We run a training centre for field medics and rescue crews. We need a tracked robot with a six-axis arm, gripper included, and a pan-tilt camera mast, to look at casualties and carry small items where people can't go yet.

1. Volume: 12 a year. Build cost: at most 25,000 euros each, tooling included, our sensors excluded.
2. Mass: 52 kg ready to work, because four people lift it into a van.
3. Size: it passes a 600 mm gap with the arm straight ahead, and is under 1 m long without the arm.
4. Driving: 1.5 m/s on the flat, turning on the spot, 30° ramps up and down, and a 120 mm kerb.
5. Supply: 24 V, to suit our chargers, and 3 hours of mixed work on a charge.
6. Arm: 3 kg held at full reach, and at least 1 m of reach from its shoulder. It grips bottles up to 75 mm across.
7. Our zoom camera measures 54 x 54 x 84 mm, weighs 250 g and has four M3 threads on a 44 mm square. It must look ahead from at least 600 mm above the floor.
8. Our laser scanner is 50 mm square and 70 mm high, weighs 160 g and has two M3 threads at opposite corners of a 40 mm square. It looks ahead and to both sides, low down.
9. One stop button cuts all drives. The arm must not fall then, nor the robot roll away.
10. It works outdoors in rain and mud.
11. Our own workshop repairs it with hand tools.

The maker is a general engineering firm. It machines, cuts and folds sheet, welds, prints plastics and assembles. It has regular suppliers for castings, mouldings, forgings, extrusions, gears, coating and circuit boards, and buys catalogue drives.

The designer's answer:

**What the robot has to push and hold**

My mass estimate is 59 kg, over the 52 kg allowed. I size for 62 kg with the load in the hand.

- 30° ramp: 62 × 9.81 × sin 30° = 304 N, plus about 53 N of rolling drag. On an 80 mm belt radius, shared by two tracks, that is 14 Nm each.
- Turning on the spot, friction 0.8: 0.8 × 608 N × 540 / (4 × 402) = 163 N per track, or 13 Nm before drag. Drag adds 31 N each, making 15.5 Nm.
- Shoulder: 3 kg at 1.12 m gives 33 Nm. The 7.7 kg arm brings the estimate to 64 Nm.

**Main choices**

| Question | Chosen | Rejected, and why |
|---|---|---|
| 120 mm kerb | A third wheel, an idler, raised 30° ahead of the front wheel | A two-wheel loop is 90 mm in outer radius, so it meets the kerb above its axle. Flippers add two driven axes |
| Traction motors | Across the hull, one ahead of the other, with chains | On the axle line, two 170 mm motors need 340 mm; the hull is 258 mm inside |
| Batteries | Inside the belt loops | In the hull they take the floor that drives and drivers need |
| Elbow drive | Screw actuator hung 88 mm up the arm from the shoulder | A gearbox at the elbow puts its weight 443 mm out |
| Arm joints | Milled from block | Castings need a pattern per shape, for 12 sets a year |

The kerb edge meets a straight belt run at about 42°. The hull floor is 60 mm up, but the side plates reach down to 42 mm to hold the roller posts. That is the true belly clearance.

**Tracks that don't load the gearheads**

Each 450 W motor gives 0.80 Nm at 5,400 rpm. Through 25:1, gearhead and chain losses, that is 0.80 × 25 × 0.90 × 0.97 = 17.5 Nm at 216 rpm, or 1.8 m/s.

Each axle runs in two 6004 bearings in its own cartridge, so belt tension stays out of the gearhead. A 6001 bearing beyond the motor sprocket supports the shaft against chain pull. Motors slide in slots to tension the chains; jack screws tension each belt separately. Twelve pairs of acetal rollers per side carry the belt between the wheels, on a beam whose groove leaves the belt's lugs free.

**An arm that stays up without power**

Yaw and shoulder share one bought worm set, 40:1. Its lead angle is 4.8°, so it locks only while friction stays above about 0.08. I don't rely on that: both motors have spring brakes. Elbow and wrist use self-locking screws.

The shoulder's chain runs outside the hull, where a bare one would take in mud and fingers. A printed lid covers it, with a skirt that laps the motor plate's edge by 5 mm. Two screws free it.

| Axis | Needed | Available |
|---|---|---|
| Track | 15.5 Nm | 17 Nm |
| Yaw, 15° side slope | 64 × sin 15° = 17 Nm | 30 Nm |
| Shoulder | 64 Nm | 85 Nm; wheel rated 90, so its supplier must confirm the drive's 130 Nm peak |
| Elbow | 31 Nm (estimate) | 2,500 N × 17.3/23.2 × 22.4 mm = 42 Nm at the raised end, 43 at the other, before friction |
| Wrist pitch | 13 Nm (estimate) | 660 N × 29.6 mm = 19.5 Nm at the worse end, before friction |
| Wrist roll, load 100 mm off centre | 3 Nm | 5 Nm |
| Gripper, rubber friction 0.5 | 2 × 29 N × 90 mm = 5 Nm | 10 Nm |
| Tilt, 47° down on a 30° descent | 2.2 kg × 9.81 × 89 mm × sin 77° = 1.9 Nm | 2 Nm; the head must be weighed |

The upper arm is 40 × 2 mm tube. At the elbow fork's mouth the actuator can pull 2,500 N up to 69 mm off the axis: 172,000 / 2,160 mm³ = 80 MPa, plus 10 MPa direct. 6061-T6 yields near 270 MPa. The cross bolts lie on the neutral axis.

The shoulder turns in two 6005 bearings and the turret on a four-point slewing ring. The yaw housing is screwed to both floor and deck, which take the arm's moment as a couple.

**Eyes high and low**

A 32 mm mast at the right rear corner puts the camera about 710 mm up, clear of the arm's base. Pan and tilt use stepper-driven worms in two nearly identical housings. The laser scanner stands on the nose bar; its turning head starts 242 mm up, level with the belt tops, so it sees over them.

**Made twelve at a time**

The cost aim rules out dies and casting patterns. Of the made parts, only the finger pads need a mould.

| Family | Material | Process and what it asks |
|---|---|---|
| Tub, box, decks, guards | 5052-H32, 2–3 mm | Laser-cut; folds with an inside radius equal to the thickness; tub and box ends welded in |
| Side plates, rails, cross members | 6061-T6, 6–12 mm | Laser-cut flat; fits bored, threads added |
| Arm joints, gearbox cases, gimbal | 6061-T6 | Milled; inside corners rounded for the cutter |
| Arm tubes, mast | 6061-T6 | Sawn and cross-drilled |
| Axles, shafts, pins | 42CrMo4 | Turned; keyseats milled |
| Wheels, idlers, rollers | Acetal | Turned; idlers slide on their pins with 0.5 mm end play as they swell |
| Roll spindle, rocker plates, head cheeks | 7075-T6 | Turned, laser-cut or milled |
| Head tubes | 6063-T6 | Sawn from enclosure section |
| Finger pads | Rubber | Pressed in a two-part mould |
| Chain cover | PA6 | Printed with its open side up, so that it needs no supports |

Motors, actuators, worm sets, bearings, belts, chains, batteries and drivers are bought.

**Power and leads**

Two packs hold 600 Wh, which allows 200 W on average for three hours. Ideal diodes keep one pack from feeding the other, but they also block braking current. A 300 W resistor on the hull floor burns it. I estimate 285 W on a 30° descent at 1.5 m/s, which leaves little margin and is still to be tested. So the controller holds such descents to 1 m/s: 285 / 1.5 = 190 W.

The stop button drops a contactor; the brakes on tracks, yaw and shoulder then close. Arm leads run outside the tubes with slack at each joint. The 12 mm trunk lies in a loop on the deck to follow ±93° of yaw. Plugs are keyed.

**Building and opening it**

The tub is welded, then takes cross members, side plates and axle cartridges. Belts and idlers go on before the roller beams and outer wheel halves. Drives and electronics follow, then the deck, batteries, arm, box and mast. The deck is in two halves; once the mast foot and battery straps are unscrewed and six leads unplugged in the box, the rear one lifts off with the electronics box and bares drivers, motors and chains. Screws, keys and clips hold nearly everything. The arm tubes are also bonded, so a damaged arm section is replaced with its end fittings.

**Check against the brief**

| Target | Verdict |
|---|---|
| Cost 25,000 euros | Not costed. Served by the shared worm set, catalogue drives and the absence of dies and patterns. Quotes must settle it before release |
| 52 kg | Missed: estimate 59 kg. 7 kg must come out, plus what shoulder stops and gear covers add, first from the milled parts, with their strength worked out again. If that falls short, may five people lift it? |
| 600 mm gap | Met: 525 mm over axle screws, about 535 with the head turned |
| Under 1 m long | Met: about 890 mm, nose belt to the pan motor's cable |
| 1.5 m/s | Met by gearing: 1.8 m/s |
| 30° ramp, turning | Torque met on the ramp; for turning it has under a tenth to spare, on a guessed friction. Turning, grip and tipping to be tested |
| 120 mm kerb | To be tested |
| 24 V; 3 hours | 24 V met, but do your chargers suit lithium-ion packs? 3 hours isn't shown: the draw of mixed work must be added up against the 200 W, then tested |
| 3 kg at full reach | Met on estimated arm weights; to be tested |
| Six axes; 1 m reach | Met: six with the gripper; 1.12 m |
| 75 mm bottle | Met: pads stand parallel at 86 mm |
| Camera at 600 mm | Met: about 710 mm; its 54 mm body fits the 64 × 62 mm bore, and its screws the 44 mm square |
| Scanner low, clear to the sides | Met: 240° from 242 mm up, over the belts; its screws fit |
| Safe stop | Tracks, yaw and shoulder have brakes; the other axes hold by friction in their screws and gears; to be tested. Suppliers must first confirm brake torques: 304 N × 80 mm / 2 = 12 Nm per track on the ramp, 64 Nm at the shoulder, 32 Nm at the yaw |
| Rain and mud | Hull, box and head are sealed. Outside them plain parts would let water in, so the motors, actuators and angle sensors there are sealed types, as are the IMU and the plugs of packs, arm junctions and IMU. Suppliers must confirm these in the drawn sizes. The packs, stop button, key switch, antenna, slip ring and wrist scanner are still listed as plain types and must be sealed too, the packs above all, since water in them can start a fire. The shoulder chain is covered, though not sealed. The wrist roll's gears and the gripper's worm run bare and need covers. Is your laser scanner sealed? If not, it needs a hood. All this is to be tested |
| Hand-tool repair | Partly met: pressed bearings and worm wheels need a press, and a belt change means opening the deck, because the bars that hold the outer rails block the roller beam and are screwed from inside. Pressed units therefore come as complete spares, such as an idler with its bearings or the shoulder shaft with its wheel, fitted with hand tools, at extra cost |

Open points and trade-offs:
- With the arm parked, the elbow actuator's gear case meets the left belt when the arm yaws more than about 20° to the right. The controller therefore leans the arm forward first, and nothing else ensures it. This stays open: a switch must block that yaw without the controller.
- The shoulder has no hard stop. Its case needs one at each end of travel, sized for the drive's peak torque at the shoulder plus the loaded arm's weight: 130 + 64 = 194 Nm. On the case's rim, 47 mm out, that is 4.1 kN, and the rim is only 7.5 mm thick. Still to be worked out are a stronger seat for the stops, their place clear of the arm's leads, and the load that they put on the shoulder's bearings.
- At full reach across a 30° slope, yaw needs 32 Nm, above its rating, so the controller draws the arm in first. To raise that rating, the yaw stop's strength must be worked out.
- The two arm junction boxes are made to order.

The model that follows doesn't have the shoulder stops yet, nor all the sealed types, the gear covers or the yaw switch, nor the 7 kg taken out. Weight, cost, running time, brake torques, sealing, covers, yaw switch and shoulder stops hold up its release. The controller's limits must be set before the first drive; the spares can follow.

design.py (build123d, millimetres) builds the pieces and their assembly, and ends with product, the parts list, where each made piece names the folder of its shop programs. Its other words: bodies: what moves as one, the first standing still; joins: how the copies of a body hold; joints: a tree, each at 0 in the pose drawn; stops: copies that meet at the end of a range; loops: pins that close a linkage; couples: gears, screws, belts and cables; rolls: how it runs on the floor; cables: drawn only; order: each copy with the way it comes from, and how far; show: about six seconds of the product at work; along: threaded on before the wire is fixed; yearly: how many are made in a year; spec: the ratings, loads, sizes and flows of such a product; drives: what moves each axis; tools: tool points with their payload. Part 1 of 6:

FILE: design.py
"""Tracked robot with a six-axis arm and a pan-tilt camera mast. It faces -x; its left side is -y."""

from functools import cache
from math import acos, asin, atan2, cos, degrees, dist, hypot, pi, radians, sin, sqrt, tan

from build123d import *


# Threads and fits
PITCH = {2.5: 0.45, 3: 0.5, 4: 0.7, 5: 0.8, 6: 1, 8: 1.25, 12: 1.5, 16: 1.5, 24: 1.5}  # from 12 on they are gland threads
CLEAR = {2.5: 2.9, 3: 3.4, 4: 4.5, 5: 5.5, 6: 6.6, 8: 9}
CLINCH_HOLE = 4.2
LEAD_IN, RUN, SLIP, TIGHT, JOURNAL, BOND, DOWEL_FIT = 0.5, 0.04, 0.06, 0.04, 0.01, 0.2, 0.02
BEARINGS = {"6001": (12, 28, 8, 17.1), "6003": (17, 35, 10, 22.8), "6004": (20, 42, 12, 27), "6005": (25, 47, 12, 32), "7201": (12, 32, 10, 18.4),
            "6804": (20, 32, 7, 23.8), "6800": (10, 19, 5, 12.9), "6900": (10, 22, 6, 13.8),
            "F6903": (17, 30, 7, 21.2), "30/6": (6, 17, 9, 9.5)}  # bore, outside, width, inner ring; all are sealed, the 7201 is of angular contact, and the 30/6 has two such rows
BEARING_FLANGE = (32.5, 1.5)  # F6903
WASHER, THICK_WASHER = {5: (5.3, 10, 1), 6: (6.4, 12, 1.6)}, {6: (6.4, 17, 3), 8: (8.4, 21, 4)}  # ISO 7089, DIN 7349

# Running gear
SIDES = (-1, 1)
AXLE_X, WHEEL_R, BELT_T, CLEAT_H = 270, 78, 8, 4
AXLE_Z = WHEEL_R + BELT_T + CLEAT_H
TRACK_Y, TRACK_W, CLEATS, CLEAT_W, CLEAT_SWEEP = 201, 114, 26, 7, 34
LUGS, LUG_W, LUG_H, LUG_ROOT, LUG_TIP, CORD, LUG_WAY = 52, 24, 9, 16, 8, 2, 26
WHEEL_W, WHEEL_WEB, WHEEL_RIM, WHEEL_HOLES, WHEEL_HOLE_D, WHEEL_HOLE_R = 40, 10, 6, 6, 30, 53
SPROCKET_TEETH, SPROCKET_NOTCH, SPROCKET_HOLE_D, SPROCKET_HOLE_R = 14, 11, 38, 42
ROLLERS, ROLLER_PITCH, ROLLER_X, ROLLER_D = 12, 33.5, -15, 28
ROLLER_W, ROLLER_GAP, ROLLER_BOSS, BEAM_L, BEAM_W, BEAM_LOW, BEAM_GROOVE = 22, 1, 11, 382, 38, 17, 36
ROLLER_Z = CLEAT_H + BELT_T + ROLLER_D / 2
ROLLER_XS = [ROLLER_X + (k - (ROLLERS - 1) / 2) * ROLLER_PITCH for k in range(ROLLERS)]
NOSE_ANGLE, NOSE_REACH, IDLER_R, IDLER_W, IDLER_ROOT = 30, 210, 35, 84, 20
IDLER_FLOAT = 0.5  # end play on the pin
STRUT_T, STRUT_W, STRUT_END, STRUT_START, STRUT_BOLTS, STRUT_BACK, STRUT_OUT = 16, 40, 17, 114, (132, 160), 8, 10
JACK_AT, JACK_BOLT, JACK_OUT, JACK_L = 98, 10, 8, 35
BAR_X, BAR_W, BAR_Z, BAR_T, BAR_BOLT, BAR_PLAY = -405, 54, 191, 10, 19, 2
AXLE_D, COLLAR_D, CARTRIDGE_L, CARTRIDGE_D, CARTRIDGE_FLANGE, CARTRIDGE_BOLT_R = 20, 25, 45, 52, 6, 30.5
OUTER_BEARING, RING_SPACER, AXLE_KEY_AT = 26, 14, 64  # from the cartridge's inner end
O_RING_AT, O_RING_GROOVE = 5, (49.6, 2)  # for an O-ring 49 x 1.5
SEAL_LEAD, SEAL_LEAD_ANGLE, SEAL_BLEND = 1.5, 18, 1  # its lead-in, to ISO 3601-2: length, angle, and radius into the bore
SEAL_MOUTH = CARTRIDGE_D + 2 * SEAL_LEAD * tan(radians(SEAL_LEAD_ANGLE))
CAP_D, CAP_T, WHEEL_KEYWAY = 30, 4, (6, 12.8)
DRIVE_PITCH, DRIVE_TEETH, DRIVE_LINKS, DRIVE_SPROCKET_L = 9.525, 14, (7, 15), 20  # 06B chain
BRACKET_Y, BRACKET_T, BRACKET_H, BRACKET_BACK, BRACKET_WEB, TRACTION_BOLT_R = 86, 10, 48, 26, (32, 54), 22.5
BRACKET_BOLTS, OUTBOARD_T, TAKE_UP, SLACKEN = [(47, -14), (47, 14), (-33, 0)], 10, 7, 1  # the take-up is 3.3 % of the longer chain
GUIDE_T, GUIDE_Y, GUIDE_RIB, GUIDE_GROOVE, GUIDE_BOLT_Y, GUIDE_BOLT_X = 2, (87, 118), 5, (5, 1.2), 93, (34, 24)  # the screws lie so far behind motor and axle

# Hull
HULL_X, TUB_Y, FLOOR_Z, HULL_TOP, TUB_T, SIDE_T, DECK_T = 325, 132, 60, 125, 3, 10, 3
GASKET_T, GASKET_GAP, DECK_SEAM, LIMITER_D = 3, 2, 0.4, 8  # the foam is squeezed by a third
HULL_Y, SIDE_TOP, INSIDE_Z = TUB_Y + SIDE_T, HULL_TOP + GASKET_GAP, FLOOR_Z + TUB_T
DECK_Z, EDGE_Y = SIDE_TOP + DECK_T, TUB_Y + SIDE_T / 2
MEMBER_X, MEMBER_T, MEMBER_BOLT_Z, MEMBER_TOP_Y = (-312, -6, 6, 312), 12, (76, 100), (-108, -36, 36, 108)
MEMBER_WINDOW, LINER_T = (6, 110, 74, 110), 2.5  # y and z of the ways for the cables
EDGE_BOLT_X = [78 * k for k in range(-4, 0)] + [-8, 8] + [78 * k for k in range(1, 5)]
RAIL_Y, RAIL_T, RAIL_LOW, RAIL_SCALLOP, GUARD_T, GUARD_X, GUARD_Z = 238, 6, 34, 16, 3, (-109, 166), (42, 124)
GUARD_BOLTS, PLUG_BOLTS = [(x, 62) for x in (-60, 22, 104)], [(-145, 98), (-125, 98)]
OUTRIGGER_X, OUTRIGGER_Z, OUTRIGGER_BOLT, POST_X, POST_Z, POST_LOW, TRAY_Z = 175, 77, 7.5, (-108, 152), 53, 42, 68
POD_W, POD_Y = RAIL_Y - HULL_Y, (RAIL_Y + HULL_Y) / 2
BATTERY, BATTERY_X, TRAY_T, STRAP_X, STRAP_W, STRAP_BOLT_Z, STRAP_TAB = (234, 80, 58), 22, 2, 29, 14, 114, (32, 12)
HANDLE_Y, HANDLE_Z, HANDLE_SPAN, HANDLE_OUT, HANDLE_D, HANDLE_R = 64, 97, 112, 36, 8, 16
SIDE_GLANDS, NOSE_GLAND, ARM_SOCKET, WIRE_WAY, WIRE_WAY_D = [(-145, 84), (-125, 84)], (70, 92), (-36, 98), (268, 0), 46
HULL_UNITS = {"Traction driver": ((270, 0), (64, 170, 24)), "Contactor": ((32, -98), (36, 50, 44)), "Main fuse": ((52, -14), (72, 104, 24)),
              "Arm driver": ((41, 86), (48, 80, 26)), "Brake resistor": ((-205, -94), (66, 56, 24))}  # place and size

# Electronics box
BOX_X, BOX_L, BOX_W, BOX_H, BOX_T, BOX_FLANGE, MOUNT_H = 210, 190, 236, 112, 2, 18, 8
BOX_Z = DECK_Z + MOUNT_H
LID_Z = BOX_Z + BOX_H + GASKET_GAP
MOUNTS = [(x, y) for x in (-72, 72) for y in (-86, 86)]
LID_BOLTS = [(x * (BOX_L / 2 - 14), y * (BOX_W / 2 - 11)) for x in (-1, 0, 1) for y in SIDES]
BOARD, BOARD_AT, STANDOFF = (60, 80, 1.6), [(-46, -43), (-46, 43)], 12
BOARD_HOLES = [(x * (BOARD[0] / 2 - 4.5), y * (BOARD[1] / 2 - 4.5)) for x in SIDES for y in SIDES]
BOX_UNITS = {"Image processor": ((12, -54), (50, 88, 36)), "Converter": ((12, 26), (50, 56, 22)), "Radio": ((59, -54), (32, 56, 22))}  # place and size
STEPPER_DRIVER, STEPPER_DRIVER_Z, WALL_BOLTS = (64, 48, 24), 30, ((0, -16), (0, 8))  # it hangs on the right wall, which cools it
KEY_AT, STOP_AT, ANTENNA_AT = (-12, 92), (-62, 74), (-95, 22)  # y, z on the rear wall
MAST_SOCKETS = [(y, 42) for y in (54, 74, 94)]  # head, pan and tilt
IMU_GLAND, IMU_SLEEVE = (16, 88), (10, 46, 10)  # on the lid; diameter, length and height of its sleeve
IMU_AT, IMU, IMU_BOLT, IMU_STRAP_BOLT, WHIP_OUT, WHIP_L = (-53, 36), (64, 52, 34), (26, -20), 38, 48, 365

# Plugs: length, width, and height over the socket. The lead leaves the straight ones upward, and the others lengthwise
PLUGS = {"Power plug": (18, 22, 14), "Motor plug": (16, 18, 12), "Trunk plug": (24, 30, 16), "Angled plug": (12, 10, 9),
         "Large plug": (14, 14, 14), "Straight plug": (10, 10, 12)}
POWER, MOTOR, TRUNK, ANGLED, LARGE, STRAIGHT = PLUGS
SOCKET_DEPTH, LATCH = 6, 0.4
# The sockets in the top of each unit: plug, x, y, angle
SOCKETS = {
    "Main fuse": {"left pack": (POWER, -25, -10, 180), "right pack": (POWER, -25, 38, 180), "contactor": (POWER, 24, -38, -90), "coil": (ANGLED, -10, -34, -90),
                  "traction": (POWER, 3, -10, 0), "arm": (MOTOR, 24, 42, 90), "steppers": (ANGLED, 4, 8, 0), "logic": (MOTOR, 2, 24, 0)},
    "Traction driver": {"supply": (POWER, 14, -22, 180), "left phases": (MOTOR, 14, 43, 180), "left signals": (ANGLED, 14, 59, 180), "right phases": (MOTOR, 14, -43, 180),
                        "right signals": (ANGLED, 14, -59, 180), "bus in": (STRAIGHT, 13, 6, 0), "bus out": (ANGLED, 14, 26, 180), "resistor": (MOTOR, 14, -74, 180)},
    "Arm driver": {"supply": (MOTOR, 12, -16, 0), "bus": (ANGLED, 2, -33, 0), "yaw motor": (MOTOR, -14, -16, 180), "trunk": (TRUNK, -2, 12, 180)},
    "Converter": {"supply": (LARGE, -15, 0, 0), "key": (STRAIGHT, 16, 0, 0), "stop": (STRAIGHT, 16, -19, 0), "left board": (STRAIGHT, -16, -19, 0),
                  "right board": (STRAIGHT, -16, 19, 0), "processor": (STRAIGHT, 0, -19, 0), "radio": (STRAIGHT, 16, 19, 0)},
    "Image processor": {"supply": (STRAIGHT, -12, 0, 0), "serial": (STRAIGHT, -12, -30, 0), "radio": (STRAIGHT, 12, -30, 0), "head": (STRAIGHT, -12, 30, 0),
                        "wrist": (STRAIGHT, 12, 30, 0), "nose": (STRAIGHT, 12, 0, 0)},
    "Radio": {"supply": (STRAIGHT, 0, 18, 0), "network": (STRAIGHT, 6, 0, 0), "antenna": (STRAIGHT, -6, -18, 0)},
    "Stepper driver": {"supply": (ANGLED, 0, 14, 90), "bus": (ANGLED, -20, 14, 90), "pan": (ANGLED, 20, -8, 0), "tilt": (ANGLED, 20, 12, 0)},
    "Turret junction": {"motor": (LARGE, 13, 20, 0), "sensor": (STRAIGHT, -7, 22, 0), "wrist": (STRAIGHT, -16, -22, 0), "hand": (LARGE, 0, -22, 0), "elbow": (STRAIGHT, 16, -22, 0)},
    "Wrist junction": {"scanner": (ANGLED, 8, 6.5, 0), "slip ring": (ANGLED, -9, 6.5, 180), "motor": (ANGLED, -8, -6.5, -90), "sensor": (ANGLED, 8, -6.5, -90)},
    "Camera": {"network": (ANGLED, -19, 10, 90), "serial": (ANGLED, -5, 10, 90)},
    "Rangefinder": {"serial": (STRAIGHT, -6, 0, 0)}}

# Worm sets: module, wheel teeth, centre distance, face width, thread length
HELIX = 4.8
BIG_SET, SMALL_SET = (2, 40, 52, 20, 40), (1.5, 20, 24, 10, 24)
BIG_CENTRES, SMALL_CENTRES = BIG_SET[2], SMALL_SET[2]
WORM_HALF, WORM_SEAT, WORM_BOX, END_BOLT_R, WORM_SHIM = 56, 44, 44, 19, 0.2
ARM_PITCH, ARM_TEETH, ARM_LINKS, ARM_TAKE_UP, PLATE_T, ARM_SPROCKET_AT, ARM_MOTOR_BOLT_R = 6.35, 16, 12, 1, 8, 71, 17.5  # 25H chain
ARM_CHAIN_SPAN = ARM_PITCH * ARM_LINKS
CHAIN_COVER_TOP, CHAIN_COVER_LAP, CHAIN_COVER_BOLTS = 33, 5, [(0, ARM_CHAIN_SPAN / 2 + k * 10) for k in SIDES]  # its top is measured from the motor's face
ARM_KEYWAY, WHEEL_KEYSEAT, HUB_KEYWAY, ROLL_KEYWAY = (8, 17.3), (8, 18, 0, 10), (6, 13.8), (4, 14.3)  # DIN 6885
WORM_KEYSEAT, GIMBAL_KEYWAY, GIMBAL_KEYSEAT = (3, 10, ARM_SPROCKET_AT + 7, 3.2), (3, 6.4), (3, 8, 0, 3.2)  # DIN 6885
MAGNET_D, MAGNET_T = 10, 4
WHEEL_BORE, DOWEL_R, DOWEL_ANGLES = 28, 8.5, (0, 171)  # the second hole lies half a tooth on

# Arm base
YAW_X, YAW_H, YAW_WORM_Z, YAW_POCKET, YAW_FRONT = -189, 56, 24, 88, 62
YAW_POSTS, YAW_STOP, STOP_BUSH, STOP_GROOVE = [(x, y) for x in (-54, 66) for y in (-48, 48)], 93, 4, (11, 4)
JUNCTION_AT, JUNCTION, JUNCTION_BOLTS = (79, 7), (50, 60, 22), [(61, 0), (58, 20)]
YAW_FEET, YAW_SENSOR_BOLT = [(x, y) for x in (-44, 18) for y in (-46, 46)], 8
SLEW_D, SLEW_RACE, SLEW_BORE, SLEW_H, SLEW_OUTER_R, SLEW_INNER_R = 112, 76, 40, 13, 50, 27  # arm foot: six M6 on a 100 mm circle
TABLE_D, TABLE_T = 134, 8
TABLE_Z = INSIDE_Z + YAW_H + SLEW_H + 1
CASE_R, CASE_Y, CASE_BORE, COVER_T, COVER_BOLT_R, CASE_LUG, CASE_LUG_H = 51, 16, 87, 4, 47, (38, 33), 9
SHOULDER_Z = TABLE_Z + TABLE_T + CASE_R
SHOULDER_BEARING, SENSOR_FACE, SENSOR_BOLT, HUB_BORE = 14, 42, 15, 22
LEAD_PLATE_T, LEAD_PLATE_BOLTS, LEAD_CLAMP_AT, LEAD_CLAMP_TILT = 3, [(s * 38, 42) for s in SIDES], (8, 66), 15  # from the shoulder axis
LEAD_CLAMP, LEAD_CLAMP_BOLT, LEAD_PITCH, LEAD_GRIP = (44, 12, 10), 17, 9, 0.4
HUB_SLIT, HUB_LUG, HUB_SCREW_SEAT, HUB_SCREWS = 2, (11, -20, 6), 7, [(-17.5, z) for z in (-14, 0, 14)]

# Upper arm: x to its rear, y along it, from the shoulder axis
ARM_Y, UPPER_LEAN, UPPER_D, TUBE_WALL, SOCKET_HALF = -51, 9, 40, 2, 23
HUB_TOP, UPPER_TUBE, UPPER_BOLTS, FORK_AT, FORK_GAP, FORK_ROOT = 72, (30, 335), (50, 318), 305, 13, 74
ELBOW, ROCKER_PIVOT, TRUNNION, CLAMP_HALF, CLAMP_BOLT = (-29, 442), (23, 357), (52, 88), 26, 26
ROCKER_L, ROCKER_EYE, ROCKER_POST, ROCKER_HOLES, ROCKER_GAP, ROCKER_T = 125, (47, -17), (79, -9), [(28, -6), (102, -4)], 14, 5
LINK_L, LINK_HALF, CRANK_HALF, ELBOW_MOTOR = 169, 12, 6, (-16, 53)
PIN_D, PIN_GRIP, EYE_PIN_D, EYE_PIN_GRIP, ELBOW_PIN_D, PIN_FLOAT = 8, 38, 6, 24, 17, 0.4
UPPER_TIES, UPPER_LANES = (240, 265), ((6, 30), (8, 48), (6, 66))  # each cable's diameter, and its angle on the tube

# Forearm: x along it, y up, from the elbow axis
FORE_DROP, FORE_L, FORE_D, FORE_HALF, ROOT_HALF, ELBOW_R = 22, 342, 32, 19, 12, 21
FORE_TUBE, FORE_BOLTS, ROOT_END, WRIST_FORK_AT, FORE_TIES, FORE_LANES = (42, 294), (56, 280), 68, 266, (150, 200), ((8, 0),)
CRANK, ACTUATOR_EYE, EYE_SLOT = (-31, 49), (52, 42), 5.5

# Hand: x along it, y up, from the wrist axis
HAND_DROP, WRIST_CRANK, NECK_D, NECK, CLEVIS_FLOOR = 34, (-8, 54), 36, (26, 76), 18.5
BARREL, BARREL_D, BARREL_BOLT_AT, BARREL_BOLT_R, ROLL_PLATE_T = (60, 141), 46, 68, 19.5, 5
ROLL_GEAR_AT, ROLL_FACE, ROLL_TEETH, PINION_TEETH, ROLL_MOTOR_ANGLE, ROLL_SENSOR_ANGLE = 148, 9, 46, 32, 225, 160
ROLL_CENTRES, ROLL_BOLT_R, ROLL_BACKLASH, ROLL_KEYSEAT = (ROLL_TEETH + PINION_TEETH) / 2, 10, 0.08, (4, 8, ROLL_GEAR_AT + ROLL_FACE / 2 + 0.25, 10)
ROLL_SEAT, SPINDLE_BORE, GRIP_HEAD, GRIP_MOTOR, GRIP_COUPLER_AT = 25, 16.5, (22, 44), (16, 48), 93
WRIST_BOX_AT, WRIST_BOX_Y, WRIST_BOX, WRIST_BOX_BOLT = 108, 21, (48, 26, 13), 20
SHELF_H, SHELF_T, SHELF_BOLTS, SCANNER_AT, SCANNER_BOLT = 32, 2, [(-12, 46), (12, 46)], 192, 18
PALM_AT, PALM_HALF, PALM_BOLTS, GRIP_MOTOR_BOLT = 214, 19, [(x, y) for x in (-11.5, 11.5) for y in (-14, 14)], 8.5
DISC_AT, DISC_D = 210, 43
FINGER_PIVOT, FINGER_HALF, FINGER_HEEL, FINGER_BOW, WORM_FLOAT = 27, 10.5, 22, (7, 18), 0.2
PAD_AT, PAD_TOE, PAD, PAD_ROOT, PAD_GAP = (70, -2), 24, (44, 15, 19), (34, 8, 12), 0.2  # the pads stand parallel at 86 mm, and their tips when shut

# Mast
MAST_AT, MAST_D, MAST_Z, FOOT_TOP, FOOT_T, FOOT_COLUMN = (279, 146), 32, (212, 509), 262, 12, 14
FOOT_BOLTS, MAST_TIES, MAST_LANES = [(234, EDGE_Y), (312, EDGE_Y), (312, 108)], (325, 460), ((6, -19), (6, 0), (6, 19))
MAST_CLAMP_W, MAST_CLAMP_BOLTS, MAST_PIN, MAST_CAP_T, PAN_AHEAD, PAN_COUPLER = 56, [(x, z) for x in (-22, 22) for z in (224, 250)], 12, 6, 24, (54, 512)
GIMBAL_HALF, GIMBAL_FAR, GIMBAL_DEPTH, GIMBAL_COVER_T, GIMBAL_BORE = 24, 45, 21, 3, 35
GIMBAL_BOLTS, GIMBAL_BEARING, GIMBAL_SHAFT = [(x, y) for x in (-19, 19) for y in (-19, 31)], 18, 32
GIMBAL_FLAT = GIMBAL_DEPTH + GIMBAL_COVER_T + 0.5
GIMBAL_D, SMALL_D, PINION_D = (10, 3.5), (5, 2), (6, 2.5)  # diameter and height of the flat of D-shaped shafts
GIMBAL_WORM_SEAT, PAN_BOSS, PAN_LUG, PAN_STOP_D, PAN_STOP_H = 15, (18, 7.5), 4, 8, 5
NEMA17_BOLT, NEMA17_PILOT, PAN_HUB_T, PAN_HUB_BOLTS = 15.5, 22, 8, [(x, y) for x in (-17, 17) for y in (-7, 7)]  # NEMA 17 face
HEAD_DROP, HEAD_UP, HEAD_L, HEAD_W, HEAD_LOW, HEAD_HIGH, HEAD_WALL = 9, 36, 118, 70, 38, 68, 3
CHEEK_T, CHEEK_Y, CHEEK_BOLT, HEAD_END_T, HEAD_PLUG, WINDOW_D, CAMERA_BOLT, RANGER_EYE = 7, 28, 12, 4, 8, 48, 22, 12
HEAD_RIB, HEAD_GROOVE, HEAD_GROMMET, EYE_WINDOW_D = 8, (2, 0.8), (42, 25), 18
HEAD_GASKET, HEAD_GAP, HEAD_LIMITER, HEAD_WIRE_WAY, HEAD_WIRE_WAY_D = 2, 1.6, 5, (38, 13), 24  # the rubber is squeezed by a fifth
HEAD_TUBE_Z, RANGER_Z = (HEAD_LOW / 2, HEAD_LOW + HEAD_HIGH / 2), 21.5
HEAD_PORT_R, HEAD_PORT_IN, HEAD_FLOOR_PORT = 4.5, 4, 14  # the ribs in the sections that take the end plates' screws

X, Y, Z = Vector(1, 0, 0), Vector(0, 1, 0), Vector(0, 0, 1)
ON_BASE, HANGING = (Align.CENTER, Align.CENTER, Align.MIN), (Align.CENTER, Align.CENTER, Align.MAX)
FLIP = Rot(180, 0, 0)


# ---------------------------------------------------------------- sketches and features

def polar(r, angle, centre=(0, 0)):
    return centre[0] + r * cos(radians(angle)), centre[1] + r * sin(radians(angle))


def bolt_circle(r, count, first=0):
    return [polar(r, first + 360 * k / count) for k in range(count)]


def bearing_of(a, b):
    """The direction from a to b, in degrees."""
    return degrees(atan2(b[1] - a[1], b[0] - a[0]))


def facing(at, way, x=None):
    """A place whose z points along way."""
    return Location(Plane(at, x_dir=x or (Y if abs(Vector(way).X) > 0.9 else X), z_dir=way))


def face_at(way, level, points):
    """Places on the plane across the axis of way at that level; each point gives the other two coordinates."""
    axis = [abs(v) for v in way].index(1)
    return [facing((*p[:axis], level, *p[axis:]), way) for p in points]


def outline(*corners):
    """A polygon through corners (x, y), or (x, y, radius) where they are rounded."""
    turns = []
    for before, here, after in zip(corners[-1:] + corners[:-1], corners, corners[1:] + corners[:1]):
        p = Vector(*here[:2])
        u, v = ((Vector(*q[:2]) - p).normalized() for q in (before, after))
        r, half = sum(here[2:]), acos(max(-1, u.dot(v))) / 2
        turns.append((p + u * r / tan(half), p + (u + v).normalized() * (r / sin(half) - r), p + v * r / tan(half)) if r else (p,))
    edges = [Edge.make_three_point_arc(*t) for t in turns if len(t) == 3]
    edges += [Edge.make_line(a[-1], b[0]) for a, b in zip(turns, turns[1:] + turns[:1]) if (a[-1] - b[0]).length > 1e-6]
    face = Face(Wire(edges))
    return face if face.normal_at().Z > 0 else -face


def band(*circles):
    """The edges of a taut band round circles (x, y, radius), anticlockwise; it passes inside those of negative radius."""
    normals = [bearing_of(a, b) - degrees(acos((a[2] - b[2]) / dist(a[:2], b[:2]))) for a, b in zip(circles, circles[1:] + circles[:1])]
    edges = []
    for k, c in enumerate(circles):
        start, end, following = normals[k - 1], normals[k], circles[(k + 1) % len(circles)]
        turn = (end - start) % 360 if c[2] > 0 else -((start - end) % 360)
        if c[2]:
            edges.append(Edge.make_three_point_arc(*(polar(c[2], start + turn * f, c) for f in (0, 0.5, 1))))
        edges.append(Edge.make_line(polar(c[2], end, c), polar(following[2], end, following)))
    return edges


def wrap(*circles):
    return Face(Wire(band(*circles)))


def oblong(x0, x1, y0, y1, r=0):
    return outline((x0, y0, r), (x1, y0, r), (x1, y1, r), (x0, y1, r))


def disc(d):
    return Face(Wire.make_circle(d / 2))


def mirrored(*side):
    """The corners of an outline's right half, followed by those of its left half."""
    return *side, *((-x, *rest) for x, *rest in side[::-1])


def slab(face, z0, z1, plane=Plane.XY, mode=Mode.ADD):
    """Extrudes a sketch between two levels of a plane."""
    extrude(plane.offset(z0).location * face, amount=z1 - z0, dir=plane.z_dir, mode=mode)


ACROSS_X, ACROSS_Y = Plane.YZ, Plane.XZ  # sketches in (y, z), levels along x; sketches in (x, z), levels along -y


def folded(t, r, *points):
    """The section of a strip of thickness t, bent with inside radius r, whose right-hand face follows the points."""
    ways = [bearing_of(a, b) for a, b in zip(points, points[1:])]
    right, left = [points[0]], [polar(t, ways[0] + 90, points[0])]
    for p, a, b in zip(points[1:], ways, ways[1:]):
        turn = (b - a + 180) % 360 - 180
        right.append((*p, r + t * (turn > 0)))
        left.append((*polar(t / cos(radians(turn / 2)), a + turn / 2 + 90, p), r + t * (turn < 0)))
    return outline(*right, points[-1], polar(t, ways[-1] + 90, points[-1]), *left[::-1])


def turned(outside, inside=None, lead=LEAD_IN):
    """Revolves steps about z. Each list reads z, diameter, z, diameter, ... z; outer corners get the lead-in chamfer."""
    steps = lambda s: [(s[k] / 2, s[k + j]) for k in range(1, len(s), 2) for j in (-1, 1)]
    points = steps(outside) + steps(inside or (outside[0], 0, outside[-1]))[::-1]
    corners = []
    for before, here, after in zip(points[-1:] + points[:-1], points, points[1:] + points[:1]):
        u, v = Vector(before) - Vector(here), Vector(after) - Vector(here)
        convex = here[0] and v.cross(u).Z > 0 and min(u.length, v.length) > 2.5 * lead > 0
        corners += [tuple(Vector(here) + w.normalized() * lead)[:2] for w in (u, v)] if convex else [here]
    revolve(Plane.XZ.location * outline(*corners), Axis.Z)


def sink(places, *profile):
    """Cuts a hole of that (diameter, depth) profile down from each place."""
    section = outline((0, 0), *((d / 2, -depth) for d, depth in profile), (0, -profile[-1][1]))
    with Locations(*places):
        add(Solid.revolve(Plane.XZ.location * section, 360, Axis.Z), mode=Mode.SUBTRACT)


def holes(places, d, depth):
    sink(places, (d, 0), (d, depth))


def seats(places, d, depth, through=False):
    """Bores with a lead-in at each open end."""
    end = [(d, depth - LEAD_IN), (d + 2 * LEAD_IN, depth)] if through else [(d, depth)]
    sink(places, (d + 2 * LEAD_IN, 0), (d, LEAD_IN), *end)


def tapped(places, m, depth):
    """Blind threads; the tap drill goes three pitches further."""
    sink(places, (m, 0), (m, depth), (m - PITCH[m], depth), (m - PITCH[m], depth + 3 * PITCH[m]))


def countersunk(places, m, depth):
    """For ISO 10642 heads, which are 2.24 d across."""
    sink(places, (2.24 * m, 0), (CLEAR[m], 1.12 * m - CLEAR[m] / 2), (CLEAR[m], depth))


def keyway(width, reach, z0, z1):
    slab(oblong(0, reach, -width / 2, width / 2), z0, z1, mode=Mode.SUBTRACT)


def keyseat(width, length, z, floor):
    """A DIN 6885 seat on the +x side of a shaft."""
    slab(wrap((0, z - (length - width) / 2, width / 2), (0, z + (length - width) / 2, width / 2)), floor, floor + 10, ACROSS_X, Mode.SUBTRACT)


def flatted(size, angle=0):
    """The section of a hole for a D-shaped shaft, with its flat toward that angle."""
    r, flat = size[0] / 2, size[1] + RUN / 2
    corner = degrees(acos(flat / r))
    arc = Edge.make_three_point_arc(*(polar(r, angle + a) for a in (corner, 180, -corner)))
    return Face(Wire([arc, Edge.make_line(arc @ 1, arc @ 0)]))


def involute(module, teeth, backlash, helix=0, addendum=1):
    """The outline of a hobbed gear, with a tooth on +x."""
    r = module * teeth / 2 / cos(radians(helix))
    pressure = atan2(tan(radians(20)), cos(radians(helix)))
    base, tip, root, step = r * cos(pressure), r + addendum * module, r - 1.25 * module, 360 / teeth
    half = lambda q: degrees(pi / 2 / teeth - backlash / 2 / r + tan(pressure) - pressure - tan(acos(base / q)) + acos(base / q))
    low = max(base + 0.02, r - 0.9 * module)
    flank = [(q, half(q)) for q in (low, (2 * low + tip) / 3, (low + 2 * tip) / 3, tip)]
    foot = step / 2 - degrees((0.08 * module + backlash / 2) / r)
    blend = [(root, foot), (root + 0.3 * (low - root), foot + 0.7 * (half(low) - foot)), flank[0]]
    edges = []
    for a in (k * step for k in range(teeth)):
        for s in SIDES:
            edges.append(Edge.make_three_point_arc(*(polar(q, a + s * h) for q, h in blend)))
            edges.append(Edge.make_spline([Vector(polar(q, a + s * h)) for q, h in flank]))
        edges.append(Edge.make_three_point_arc(*(polar(tip, a + s * half(tip)) for s in (-1, 0, 1))))
        edges.append(Edge.make_line(polar(root, a + foot), polar(root, a + step - foot)))
    return Face(Wire(edges))


def wheel_diameter(worm_set):
    return worm_set[0] * worm_set[1] / cos(radians(HELIX))


def worm_diameter(worm_set):
    return 2 * worm_set[2] - wheel_diameter(worm_set)


def worm_lead(worm_set):
    return pi * wheel_diameter(worm_set) / worm_set[1]


def wheel_lead(worm_set):
    return pi * wheel_diameter(worm_set) / tan(radians(HELIX))


def worm_wheel_teeth(worm_set):
    """A right-handed wheel, centred on z = 0, whose tips and roots are throated round the worm; its flanks are drawn as helices"""
    module, teeth, centres, face, _ = worm_set
    twist = 360 * face / wheel_lead(worm_set)
    start = Pos(0, 0, -face / 2) * Rot(0, 0, -twist / 2) * involute(module, teeth, 0.1 * module, HELIX, 1.3)
    add(Solid.extrude_linear_with_rotation(start, (0, 0, -face / 2), (0, 0, face), twist))
    throat = lambda out: Pos(centres, 0) * disc(worm_diameter(worm_set) + 2 * out * module)
    revolve(Plane.XZ.location * throat(-1), Axis.Z, mode=Mode.SUBTRACT)
    revolve(Plane.XZ.location * (oblong(0, wheel_diameter(worm_set) / 2 + module, -face / 2, face / 2) - throat(1.15)), Axis.Z)


def worm_groove(worm_set):
    """One right-handed start, whose groove crosses +x at z = 0."""
    module, length, lead, r = worm_set[0], worm_set[4], worm_lead(worm_set), worm_diameter(worm_set) / 2
    wide = lambda q: lead / 4 + (q - r) * tan(radians(20))
    root, top = r - 1.25 * module, r + 1.2 * module
    section = Plane.XZ.location * outline((root, -wide(root)), (top, -wide(top)), (top, wide(top)), (root, wide(root)))
    turn = Solid.sweep(section, Wire([Edge.make_helix(lead, lead, r)]), is_frenet=True)
    count = int(length / 2 / lead) + 2
    for k in range(-count, count):
        add(Pos(0, 0, k * lead) * turn, mode=Mode.SUBTRACT)


# ---------------------------------------------------------------- hull

FRONT_AXLE, REAR_AXLE = (-AXLE_X, AXLE_Z), (AXLE_X, AXLE_Z)
MOTOR_X = [AXLE_X - links * DRIVE_PITCH for links in DRIVE_LINKS]
MEMBER_BOLTS = [(x, z) for x in MEMBER_X for z in MEMBER_BOLT_Z]
OUTRIGGER_BOLTS = [(s * OUTRIGGER_X + k * OUTRIGGER_BOLT, OUTRIGGER_Z) for s in SIDES for k in SIDES]
CARTRIDGE_BOLTS = bolt_circle(CARTRIDGE_BOLT_R, 4, 45)
MOTOR_BOLTS = [[(x - u, AXLE_Z + v) for u, v in BRACKET_BOLTS] for x in MOTOR_X]  # left and right
CHAIN_Y, GUIDE_END = TUB_Y - RING_SPACER - DRIVE_SPROCKET_L / 2, AXLE_X + GUIDE_BOLT_X[1]
GUIDE_BOLTS = [[(GUIDE_END - k * (GUIDE_END - x - GUIDE_BOLT_X[0]) / gaps, s * GUIDE_BOLT_Y) for k in range(gaps + 1)] for x, s, gaps in zip(MOTOR_X, SIDES, (1, 2))]
HANDLE_BOLTS = [(s * HANDLE_Y + k * HANDLE_SPAN / 2, HANDLE_Z) for s in SIDES for k in SIDES]
MEMBER_TOP_BOLTS, YAW_POST_BOLTS = [(x, y) for x in MEMBER_X for y in MEMBER_TOP_Y], [(YAW_X + x, y) for x, y in YAW_POSTS]
DECK_BOLTS = [(x, s * EDGE_Y) for x in EDGE_BOLT_X for s in SIDES] + MEMBER_TOP_BOLTS + YAW_POST_BOLTS
STRAP_BOLTS = [(STRAP_X, s * EDGE_Y) for s in SIDES]


def nose(along, across=0):
    """A point (x, z) of the nose strut, measured from the front axle."""
    return polar(across, 90 - NOSE_ANGLE, polar(along, 180 - NOSE_ANGLE, FRONT_AXLE))


def unit_feet(size, at=(0, 0)):
    """The two screws under a bought electronic unit."""
    return [(at[0] + k * (size[0] / 2 - 9), at[1] + k * (size[1] / 2 - 9)) for k in SIDES]


def channel(width, height, t, rim=0):
    """The section of a sheet that is folded up on both sides; its walls may have rims."""
    return folded(t, t, *mirrored(*[(rim - width / 2, height)] * bool(rim), (-width / 2, height), (-width / 2, 0)))


def end_wall(width, height, t, rim=0):
    """The plate that is welded into the end of such a channel, tight all round."""
    half = width / 2 - t
    top = [(half, height - t, t), (width / 2 - rim, height - t), (width / 2 - rim, height)] if rim else [(half, height)]
    return outline(*mirrored((half, t, t), *top))


TUB_SECTION = 2 * TUB_Y, HULL_TOP - FLOOR_Z, TUB_T


@cache
def make_tub():
    """Its origin lies on the ground under the robot's centre. The side plates are bedded on sealant, which shuts all holes in its walls, and so are the screws in its floor."""
    with BuildPart() as tub:
        slab(Pos(0, FLOOR_Z) * channel(*TUB_SECTION), -HULL_X, HULL_X, ACROSS_X)
        for points, d in ((MEMBER_BOLTS, CLEAR[6]), (OUTRIGGER_BOLTS, 10.5), ((FRONT_AXLE, REAR_AXLE), CAP_D + 2), (SIDE_GLANDS, 12.4)):
            holes(face_at(Y, TUB_Y, points), d, 2 * TUB_Y)
        for s, points in zip(SIDES, MOTOR_BOLTS):
            holes(face_at(Y * s, s * TUB_Y, points), CLEAR[6], TUB_T)
        holes(face_at(Z, INSIDE_Z, [(YAW_X + x, y) for x, y in YAW_FEET]), CLEAR[6], TUB_T)
        holes(face_at(Z, INSIDE_Z, [p for at, size in HULL_UNITS.values() for p in unit_feet(size, at)] + GUIDE_BOLTS[0] + GUIDE_BOLTS[1]), CLEAR[4], TUB_T)
    return tub.part


def tub_end(points, d):
    with BuildPart() as wall:
        slab(Pos(0, FLOOR_Z) * end_wall(*TUB_SECTION), 0, TUB_T)
        holes(face_at(Z, TUB_T, points), d, TUB_T)
    return wall.part


@cache
def make_tub_front():
    return tub_end([NOSE_GLAND], 12.4)


@cache
def make_tub_rear():
    return tub_end(HANDLE_BOLTS, CLEAR[5])


@cache
def make_side_plate():
    """Drawn as seen from the left; its nose carries the strut. One plate serves both sides, so each axle bore leads the O-ring in from both faces."""
    tip, skirt, half = STRUT_BOLTS[1] + 16, POST_LOW, SIDE_T / 2
    bore = outline((0, -half), (SEAL_MOUTH / 2, -half), *((CARTRIDGE_D / 2, s * (half - SEAL_LEAD), SEAL_BLEND) for s in SIDES), (SEAL_MOUTH / 2, half), (0, half))
    with BuildPart() as plate:
        slab(outline((HULL_X, SIDE_TOP), (-HULL_X - 1, SIDE_TOP), (*nose(JACK_AT - 12, STRUT_W / 2), 4), (*nose(tip, STRUT_W / 2), 12),
                     (*nose(tip, -STRUT_W / 2), 12), (*nose(JACK_AT - 14, -STRUT_W / 2), 20), (-HULL_X, 52, 10), (-150, 52, 10), (-128, skirt, 10),
                     (172, skirt, 10), (194, 52, 10), (HULL_X, 52, 10)), -SIDE_T / 2, SIDE_T / 2)
        through = lambda points, d: holes(face_at(Z, SIDE_T / 2, points), d, SIDE_T)
        with Locations(FRONT_AXLE, REAR_AXLE):
            add(Solid.revolve(Plane.XZ.location * bore, 360, Axis.Z), mode=Mode.SUBTRACT)
        through([(a[0] + x, a[1] + z) for a in (FRONT_AXLE, REAR_AXLE) for x, z in CARTRIDGE_BOLTS], 5)
        through(MEMBER_BOLTS + [(x, POST_Z) for x in POST_X], CLEAR[6])
        through(OUTRIGGER_BOLTS + [nose(JACK_AT, k * JACK_BOLT) for k in SIDES], CLEAR[5])
        through([nose(u) for u in STRUT_BOLTS] + MOTOR_BOLTS[0] + MOTOR_BOLTS[1], 6)
        through(SIDE_GLANDS, 12)
        for x0, x1, z in ((-104, -20, 68), (20, 68, 56), (92, 140, 56), (-232, -196, 64), (196, 220, 64)):  # lightening windows
            slab(oblong(x0, x1, z, 106, 8), -SIDE_T, SIDE_T, mode=Mode.SUBTRACT)
        tapped(face_at(Y, SIDE_TOP, [(x, 0) for x in (*EDGE_BOLT_X, STRAP_X)]), 5, 13)
    return plate.part


def member_window(s, out=0):
    y0, y1, z0, z1 = MEMBER_WINDOW
    return oblong(s * (y0 - out), s * (y1 + out), z0 - out, z1 + out, 6 + out)


@cache
def make_cross_member():
    half = TUB_Y - TUB_T
    with BuildPart() as member:
        slab(outline((-half, HULL_TOP), (-half, INSIDE_Z, 5), (half, INSIDE_Z, 5), (half, HULL_TOP)), -MEMBER_T / 2, MEMBER_T / 2)
        for s in SIDES:
            slab(member_window(s), -MEMBER_T, MEMBER_T, mode=Mode.SUBTRACT)
            tapped(face_at(X * s, s * half, [(z, 0) for z in MEMBER_BOLT_Z]), 6, 14)
        tapped(face_at(Y, HULL_TOP, [(y, 0) for y in MEMBER_TOP_Y]), 5, 10)
    return member.part


@cache
def make_window_liner():
    """It keeps the cables off the cut edges of the two middle cross members."""
    with BuildPart() as liner:
        slab(member_window(1, LINER_T), -MEMBER_T - 1.5, MEMBER_T + 1.5)
        slab(member_window(1, 2 * LINER_T) - member_window(1), -MEMBER_T, MEMBER_T, mode=Mode.SUBTRACT)
        slab(member_window(1, -LINER_T), -2 * MEMBER_T, 2 * MEMBER_T, mode=Mode.SUBTRACT)
    return liner.part


@cache
def make_deck_gasket():
    with BuildPart() as gasket:
        slab(oblong(-HULL_X, HULL_X, -TUB_Y, TUB_Y), 0, GASKET_T)
        for s in SIDES:
            slab(oblong(s * (MEMBER_T + 2), s * (MEMBER_X[-1] - MEMBER_T / 2 - 2), 8 - TUB_Y, TUB_Y - 8, 6), 0, GASKET_T, mode=Mode.SUBTRACT)
        holes(face_at(Z, GASKET_T, MEMBER_TOP_BOLTS), LIMITER_D, GASKET_T)
    return gasket.part


def deck_half(s, *openings):
    """With six leads unplugged in the box, the rear half lifts off with it, and lays drivers, motors and chains bare."""
    with BuildPart() as deck:
        slab(outline((s * DECK_SEAM / 2, -HULL_Y), (s * HULL_X, -HULL_Y, 4), (s * HULL_X, HULL_Y, 4), (s * DECK_SEAM / 2, HULL_Y)), 0, DECK_T)
        for points, d in (([p for p in DECK_BOLTS + STRAP_BOLTS if s * p[0] > 0], CLEAR[5]), *openings):
            holes(face_at(Z, DECK_T, points), d, DECK_T)
    return deck.part


@cache
def make_front_deck():
    return deck_half(-1, ([(YAW_X, 0)], SLEW_D + 1), ([ARM_SOCKET], 24.4))


@cache
def make_rear_deck():
    return deck_half(1, ([WIRE_WAY], WIRE_WAY_D), ([(BOX_X + x, y) for x, y in MOUNTS], CLEAR[4]))


@cache
def make_handle():
    half = HANDLE_SPAN / 2
    with BuildPart() as handle:
        with BuildLine(Plane.XZ):
            FilletPolyline((-half, 0), (-half, HANDLE_OUT), (half, HANDLE_OUT), (half, 0), radius=HANDLE_R)
        with BuildSketch(Pos(-half, 0)):
            Circle(HANDLE_D / 2)
        sweep()
        tapped(face_at(-Z, 0, [(-half, 0), (half, 0)]), 5, 8.5)
    return handle.part


# ---------------------------------------------------------------- side pods

@cache
def make_outrigger():
    with BuildPart() as bar:
        slab(oblong(-14, 14, -9, 9), -POD_W / 2, POD_W / 2)
        for s in SIDES:
            tapped(face_at(Z * s, s * POD_W / 2, [(k * OUTRIGGER_BOLT, 0) for k in SIDES]), 5, 14)
    return bar.part


@cache
def make_post():
    """It carries the battery tray and stands on the roller beam."""
    low, top = POST_LOW - POST_Z, TRAY_Z - POST_Z
    with BuildPart() as post:
        slab(oblong(-12, 12, low, top), -POD_W / 2, POD_W / 2)
        tapped(face_at(Z, POD_W / 2, [(0, 0)]), 8, 19)
        tapped(face_at(-Z, -POD_W / 2, [(0, 0)]), 6, 17)
        tapped(face_at(Y, top, [(0, 0)]), 5, 9.5)
        tapped(face_at(-Y, low, [(0, TRACK_Y - POD_Y)]), 6, 12)
    return post.part


@cache
def make_rail():
    """Its lower edge is scalloped over the rollers."""
    end, inner, top = OUTRIGGER_X + 14, OUTRIGGER_X - 16, OUTRIGGER_Z + 9
    with BuildPart() as rail:
        slab(outline((-end - 7, RAIL_LOW), (end, RAIL_LOW), (end, top, 3), (inner, top, 3), (inner, 78, 3), (-112, 78, 3), (-112, 110, 4), (-inner, 110, 4),
                     (-inner, top, 3), (-end, top, 3), (-end, 60, 10), (-end - 7, 50, 4)), -RAIL_T / 2, RAIL_T / 2)
        for points, d in ((OUTRIGGER_BOLTS, CLEAR[5]), ([(x, POST_Z) for x in POST_X], CLEAR[8]), (GUARD_BOLTS, 4), (PLUG_BOLTS, CLEAR[3]),
                          ([(x, ROLLER_Z) for x in ROLLER_XS], 2 * RAIL_SCALLOP)):
            holes(face_at(Z, RAIL_T / 2, points), d, RAIL_T)
    return rail.part


@cache
def make_guard():
    (x0, x1), (z0, z1), gap = GUARD_X, GUARD_Z, CAP_D / 2 + 5
    front, rear, notch = POST_X[0] + gap, POST_X[1] - gap, POST_Z + gap
    with BuildPart() as guard:
        slab(outline((x0, z1, 5), (x0, notch, 3), (front, notch, 12), (front, z0, 3), (rear, z0, 3), (rear, notch, 12), (x1 - 8, notch, 3),
                     (x1 - 8, 92, 3), (x1, 100, 3), (x1, z1, 5)), -GUARD_T / 2, GUARD_T / 2)
        holes(face_at(Z, GUARD_T / 2, GUARD_BOLTS), CLEAR[4], GUARD_T)
        holes(face_at(Z, GUARD_T / 2, [(STRAP_X, STRAP_BOLT_Z)]), CLINCH_HOLE, GUARD_T)
    return guard.part


ROLLER_SEAT = (ROLLER_W - BEARINGS["30/6"][2]) / 2  # the bearing sits in the middle of the roller
BOSS_END = BEAM_W / 2 + ROLLER_GAP + ROLLER_SEAT


@cache
def make_roller_beam():
    """The belt's lugs run between its legs, where nothing crosses their way. Each roller's bearing is screwed to a boss."""
    places = [(x - ROLLER_X, ROLLER_Z) for x in ROLLER_XS]
    with BuildPart() as beam:
        slab(oblong(-BEAM_L / 2, BEAM_L / 2, -BEAM_W / 2, BEAM_W / 2), BEAM_LOW, POST_LOW)
        with Locations(*face_at(Y, 0, places)):
            Cylinder(ROLLER_BOSS / 2, 2 * BOSS_END)
        slab(oblong(-BEAM_L / 2, BEAM_L / 2, -LUG_WAY / 2, LUG_WAY / 2), BEAM_LOW, BEAM_GROOVE, mode=Mode.SUBTRACT)
        holes(face_at(Y, BOSS_END, places), 6, 2 * BOSS_END)
        holes(face_at(Z, POST_LOW, [(x - ROLLER_X, 0) for x in POST_X]), CLEAR[6], POST_LOW - BEAM_GROOVE)
    return beam.part


@cache
def make_roller():
    """Its shoulder, on the beam's side, keeps it on its bearing."""
    with BuildPart() as roller:
        turned((0, ROLLER_D, ROLLER_W), (0, 14, ROLLER_SEAT, BEARINGS["30/6"][1] - 2 * TIGHT, ROLLER_W))
    return roller.part


@cache
def make_tray():
    """Walls and four tabs box the battery in; two tongues lie on the posts."""
    end, side, reach = BATTERY[0] / 2 + 2 * TRAY_T, BATTERY[1] / 2 + 2 * TRAY_T, (POST_X[1] - POST_X[0]) / 2
    with BuildPart() as tray:
        slab(folded(TRAY_T, TRAY_T, (-side, 18), (-side, 0), (side, 0), (side, 18)), 8 - end, end - 8, ACROSS_X)
        for s in SIDES:
            slab(folded(TRAY_T, TRAY_T, (-end, 18), (-end, 0), (end, 0), (end, 18)), s * 27 - 10, s * 27 + 10, ACROSS_Y)
        slab(oblong(-reach - 8, reach + 8, -14, 14, 4), 0, TRAY_T)
        holes(face_at(Z, TRAY_T, [(s * reach, 0) for s in SIDES]), CLEAR[5], TRAY_T)
    return tray.part


@cache
def make_battery_strap():
    """It lies on z = 0, with its inner screw at the origin."""
    out, drop, (wide, high) = RAIL_Y + RAIL_T + GUARD_T - EDGE_Y, DECK_Z - STRAP_BOLT_Z, STRAP_TAB
    with BuildPart() as strap:
        slab(folded(TRAY_T, TRAY_T, (-7, 0), (out, 0), (out, -drop)), -STRAP_W / 2, STRAP_W / 2, ACROSS_X)
        slab(oblong(-wide / 2, wide / 2, -drop - high / 2, high / 2 - drop, 3), -out - TRAY_T, -out, ACROSS_Y)
        holes(face_at(Z, TRAY_T, [(0, 0)]), CLEAR[5], TRAY_T)
        holes(face_at(Y, out + TRAY_T, [(0, -drop)]), CLEAR[3], TRAY_T)
    return strap.part


@cache
def make_cap():
    with BuildPart() as cap:
        turned((0, CAP_D, CAP_T), (0, CLEAR[8], CAP_T))
    return cap.part


# ---------------------------------------------------------------- tracks

def belt_line(out):
    """The belt's run round idler, front wheel and rear wheel, so far outside its inner face."""
    return band((*REAR_AXLE, WHEEL_R + out), (*nose(NOSE_REACH), IDLER_R + out), (*FRONT_AXLE, WHEEL_R + out))


def along_belt(count, shift=0):
    """Evenly spaced places on the belt's inner face: x along it, y inward; the first lies behind the rear axle."""
    edges, places = belt_line(CORD), []
    length, first = sum(e.length for e in edges), pi / 2 * (WHEEL_R + CORD)
    for k in range(count):
        s = (first + (k + shift) * length / count) % length
        for edge in edges:
            if 0 <= s < edge.length:
                places.append(facing(edge @ (s / edge.length), Z, edge % (s / edge.length)) * Pos(0, CORD))
            s -= edge.length
    return places


def belt_ring(inner, outer):
    return Face(Wire(belt_line(outer)), [Wire(belt_line(inner))])


@cache
def make_belt():
    """An endless track, cured round over wound cords, and drawn as it lies on the wheels; the cords are left out"""
    half, back, front = TRACK_W / 2, -CLEAT_SWEEP / 2 - CLEAT_W / 2, CLEAT_SWEEP / 2 - CLEAT_W / 2
    chevron = outline((back, -half), (back + CLEAT_W, -half), (front + CLEAT_W, 0), (back + CLEAT_W, half), (back, half), (front, 0))
    lug = outline((-LUG_ROOT / 2, -2), (LUG_ROOT / 2, -2), (LUG_TIP / 2, LUG_H, 2), (-LUG_TIP / 2, LUG_H, 2))
    with BuildPart() as cleats:
        with Locations(*along_belt(CLEATS, 0.3)):
            add(Solid.extrude(ACROSS_Y.location * chevron, -Y * (BELT_T + CLEAT_H + 1)))
        slab(belt_ring(BELT_T - 1, BELT_T + CLEAT_H), -half - 1, half + 1, mode=Mode.INTERSECT)
    with BuildPart() as belt:
        slab(belt_ring(0, BELT_T), -half, half)
        add(cleats.part)
        with Locations(*along_belt(LUGS)):
            add(Solid.extrude(Pos(0, 0, -LUG_W / 2) * lug, Z * LUG_W))
    return belt.part


@cache
def make_wheel_half():
    with BuildPart() as wheel:
        turned((0, 2 * WHEEL_R, WHEEL_W), (0, 2 * (WHEEL_R - WHEEL_RIM), WHEEL_W - WHEEL_WEB, AXLE_D + SLIP, WHEEL_W))
        holes(face_at(Z, WHEEL_W, bolt_circle(WHEEL_HOLE_R, WHEEL_HOLES, 30)), WHEEL_HOLE_D, WHEEL_WEB)
        with BuildSketch(Plane.XY.offset(WHEEL_W)):
            for a in (90, 210, 330):
                SlotArc(Edge.make_circle(26, start_angle=a - 26, end_angle=a + 26), 9)
        extrude(amount=-WHEEL_WEB, mode=Mode.SUBTRACT)
        keyway(*WHEEL_KEYWAY, 0, WHEEL_W)
    return wheel.part


@cache
def make_track_sprocket():
    with BuildPart() as sprocket:
        with BuildSketch():
            Circle(WHEEL_R)
            with PolarLocations(WHEEL_R - 1, SPROCKET_TEETH):
                Circle(SPROCKET_NOTCH, mode=Mode.SUBTRACT)
            with PolarLocations(SPROCKET_HOLE_R, WHEEL_HOLES, 30):
                Circle(SPROCKET_HOLE_D / 2, mode=Mode.SUBTRACT)
        extrude(amount=LUG_WAY)
        seats(face_at(Z, LUG_WAY, [(0, 0)]), AXLE_D + SLIP, LUG_WAY, through=True)
        keyway(*WHEEL_KEYWAY, 0, LUG_WAY)
    return sprocket.part


def spacer(outside, bore, length):
    with BuildPart() as tube:
        turned((0, outside, length), (0, bore, length), 0.3)
    return tube.part


@cache
def make_rear_spacer():
    return spacer(36, AXLE_D + 0.3, WHEEL_W - WHEEL_WEB)

@cache
def make_front_spacer():
    return spacer(36, AXLE_D + 0.3, WHEEL_W - WHEEL_WEB + LUG_WAY)


@cache
def make_ring_spacer():
    return spacer(COLLAR_D, AXLE_D + 0.3, RING_SPACER)


WHEEL_AT = TRACK_Y - LUG_WAY / 2 - WHEEL_WEB - TUB_Y  # the inner web, from the cartridge's inner end
AXLE_END = WHEEL_AT + WHEEL_WEB + LUG_WAY + WHEEL_W
AXLE_KEYS = (6, 32, AXLE_KEY_AT, 6.5), (6, 16, -RING_SPACER - DRIVE_SPROCKET_L / 2, 6.5)


def axle(inside):
    """The inner end stops short, so that its screw clamps the bearings; the outer cap bottoms on the steel, and only nips the plastic wheels."""
    end = AXLE_END - 0.1
    with BuildPart() as shaft:
        turned((1 - inside, AXLE_D, OUTER_BEARING + BEARINGS["6004"][2], COLLAR_D, WHEEL_AT, AXLE_D, end))
        tapped(face_at(Z, end, [(0, 0)]) + face_at(-Z, 1 - inside, [(0, 0)]), 8, 14)
    return shaft.part


@cache
def make_front_axle():
    return axle(RING_SPACER)


@cache
def make_rear_axle():
    with BuildPart() as shaft:
        add(axle(RING_SPACER + DRIVE_SPROCKET_L))
        for seat in AXLE_KEYS:
            keyseat(*seat)
    return shaft.part


@cache
def make_cartridge():
    (_, seat, width, _), spigot, (root, groove) = BEARINGS["6004"], CARTRIDGE_D - SLIP, O_RING_GROOVE
    with BuildPart() as housing:
        turned((0, spigot, O_RING_AT - groove / 2, root, O_RING_AT + groove / 2, spigot, SIDE_T, 72, SIDE_T + CARTRIDGE_FLANGE, CARTRIDGE_D - 1, CARTRIDGE_L),
               (0, seat, width, 36, OUTER_BEARING, seat, CARTRIDGE_L))
        holes(face_at(Z, SIDE_T + CARTRIDGE_FLANGE, CARTRIDGE_BOLTS), CLEAR[5], CARTRIDGE_FLANGE)
    return housing.part


OUTBOARD_AT, WEB_SCREW = TUB_Y - TUB_T - OUTBOARD_T - BRACKET_Y, (sum(BRACKET_WEB) / 2, 0)  # from the motor's face


def take_up_slots(bolts, thick):
    for x, y in bolts:
        slab(wrap((x - TAKE_UP, y, CLEAR[6] / 2), (x + SLACKEN, y, CLEAR[6] / 2)), 0, thick, mode=Mode.SUBTRACT)


@cache
def make_motor_bracket():
    """With the bearing plate it straddles the sprocket. Both are screwed to the side plate through slots, in which they slide forward to tension the chain."""
    half, (inner, outer) = BRACKET_H / 2, BRACKET_WEB
    with BuildPart() as bracket:
        slab(outline((outer, -half), (outer, half), (-BRACKET_BACK, half, 12), (-BRACKET_BACK, -half, 12)), 0, BRACKET_T)
        slab(oblong(inner, outer, -half, half), 0, OUTBOARD_AT)
        seats(face_at(-Z, 0, [(0, 0)]), 32 + SLIP, BRACKET_T)
        countersunk(face_at(Z, BRACKET_T, bolt_circle(TRACTION_BOLT_R, 4, 45)), 5, BRACKET_T)
        take_up_slots(BRACKET_BOLTS[:2], OUTBOARD_AT)
        tapped(face_at(Z, OUTBOARD_AT, [WEB_SCREW]), 5, 12)
    return bracket.part
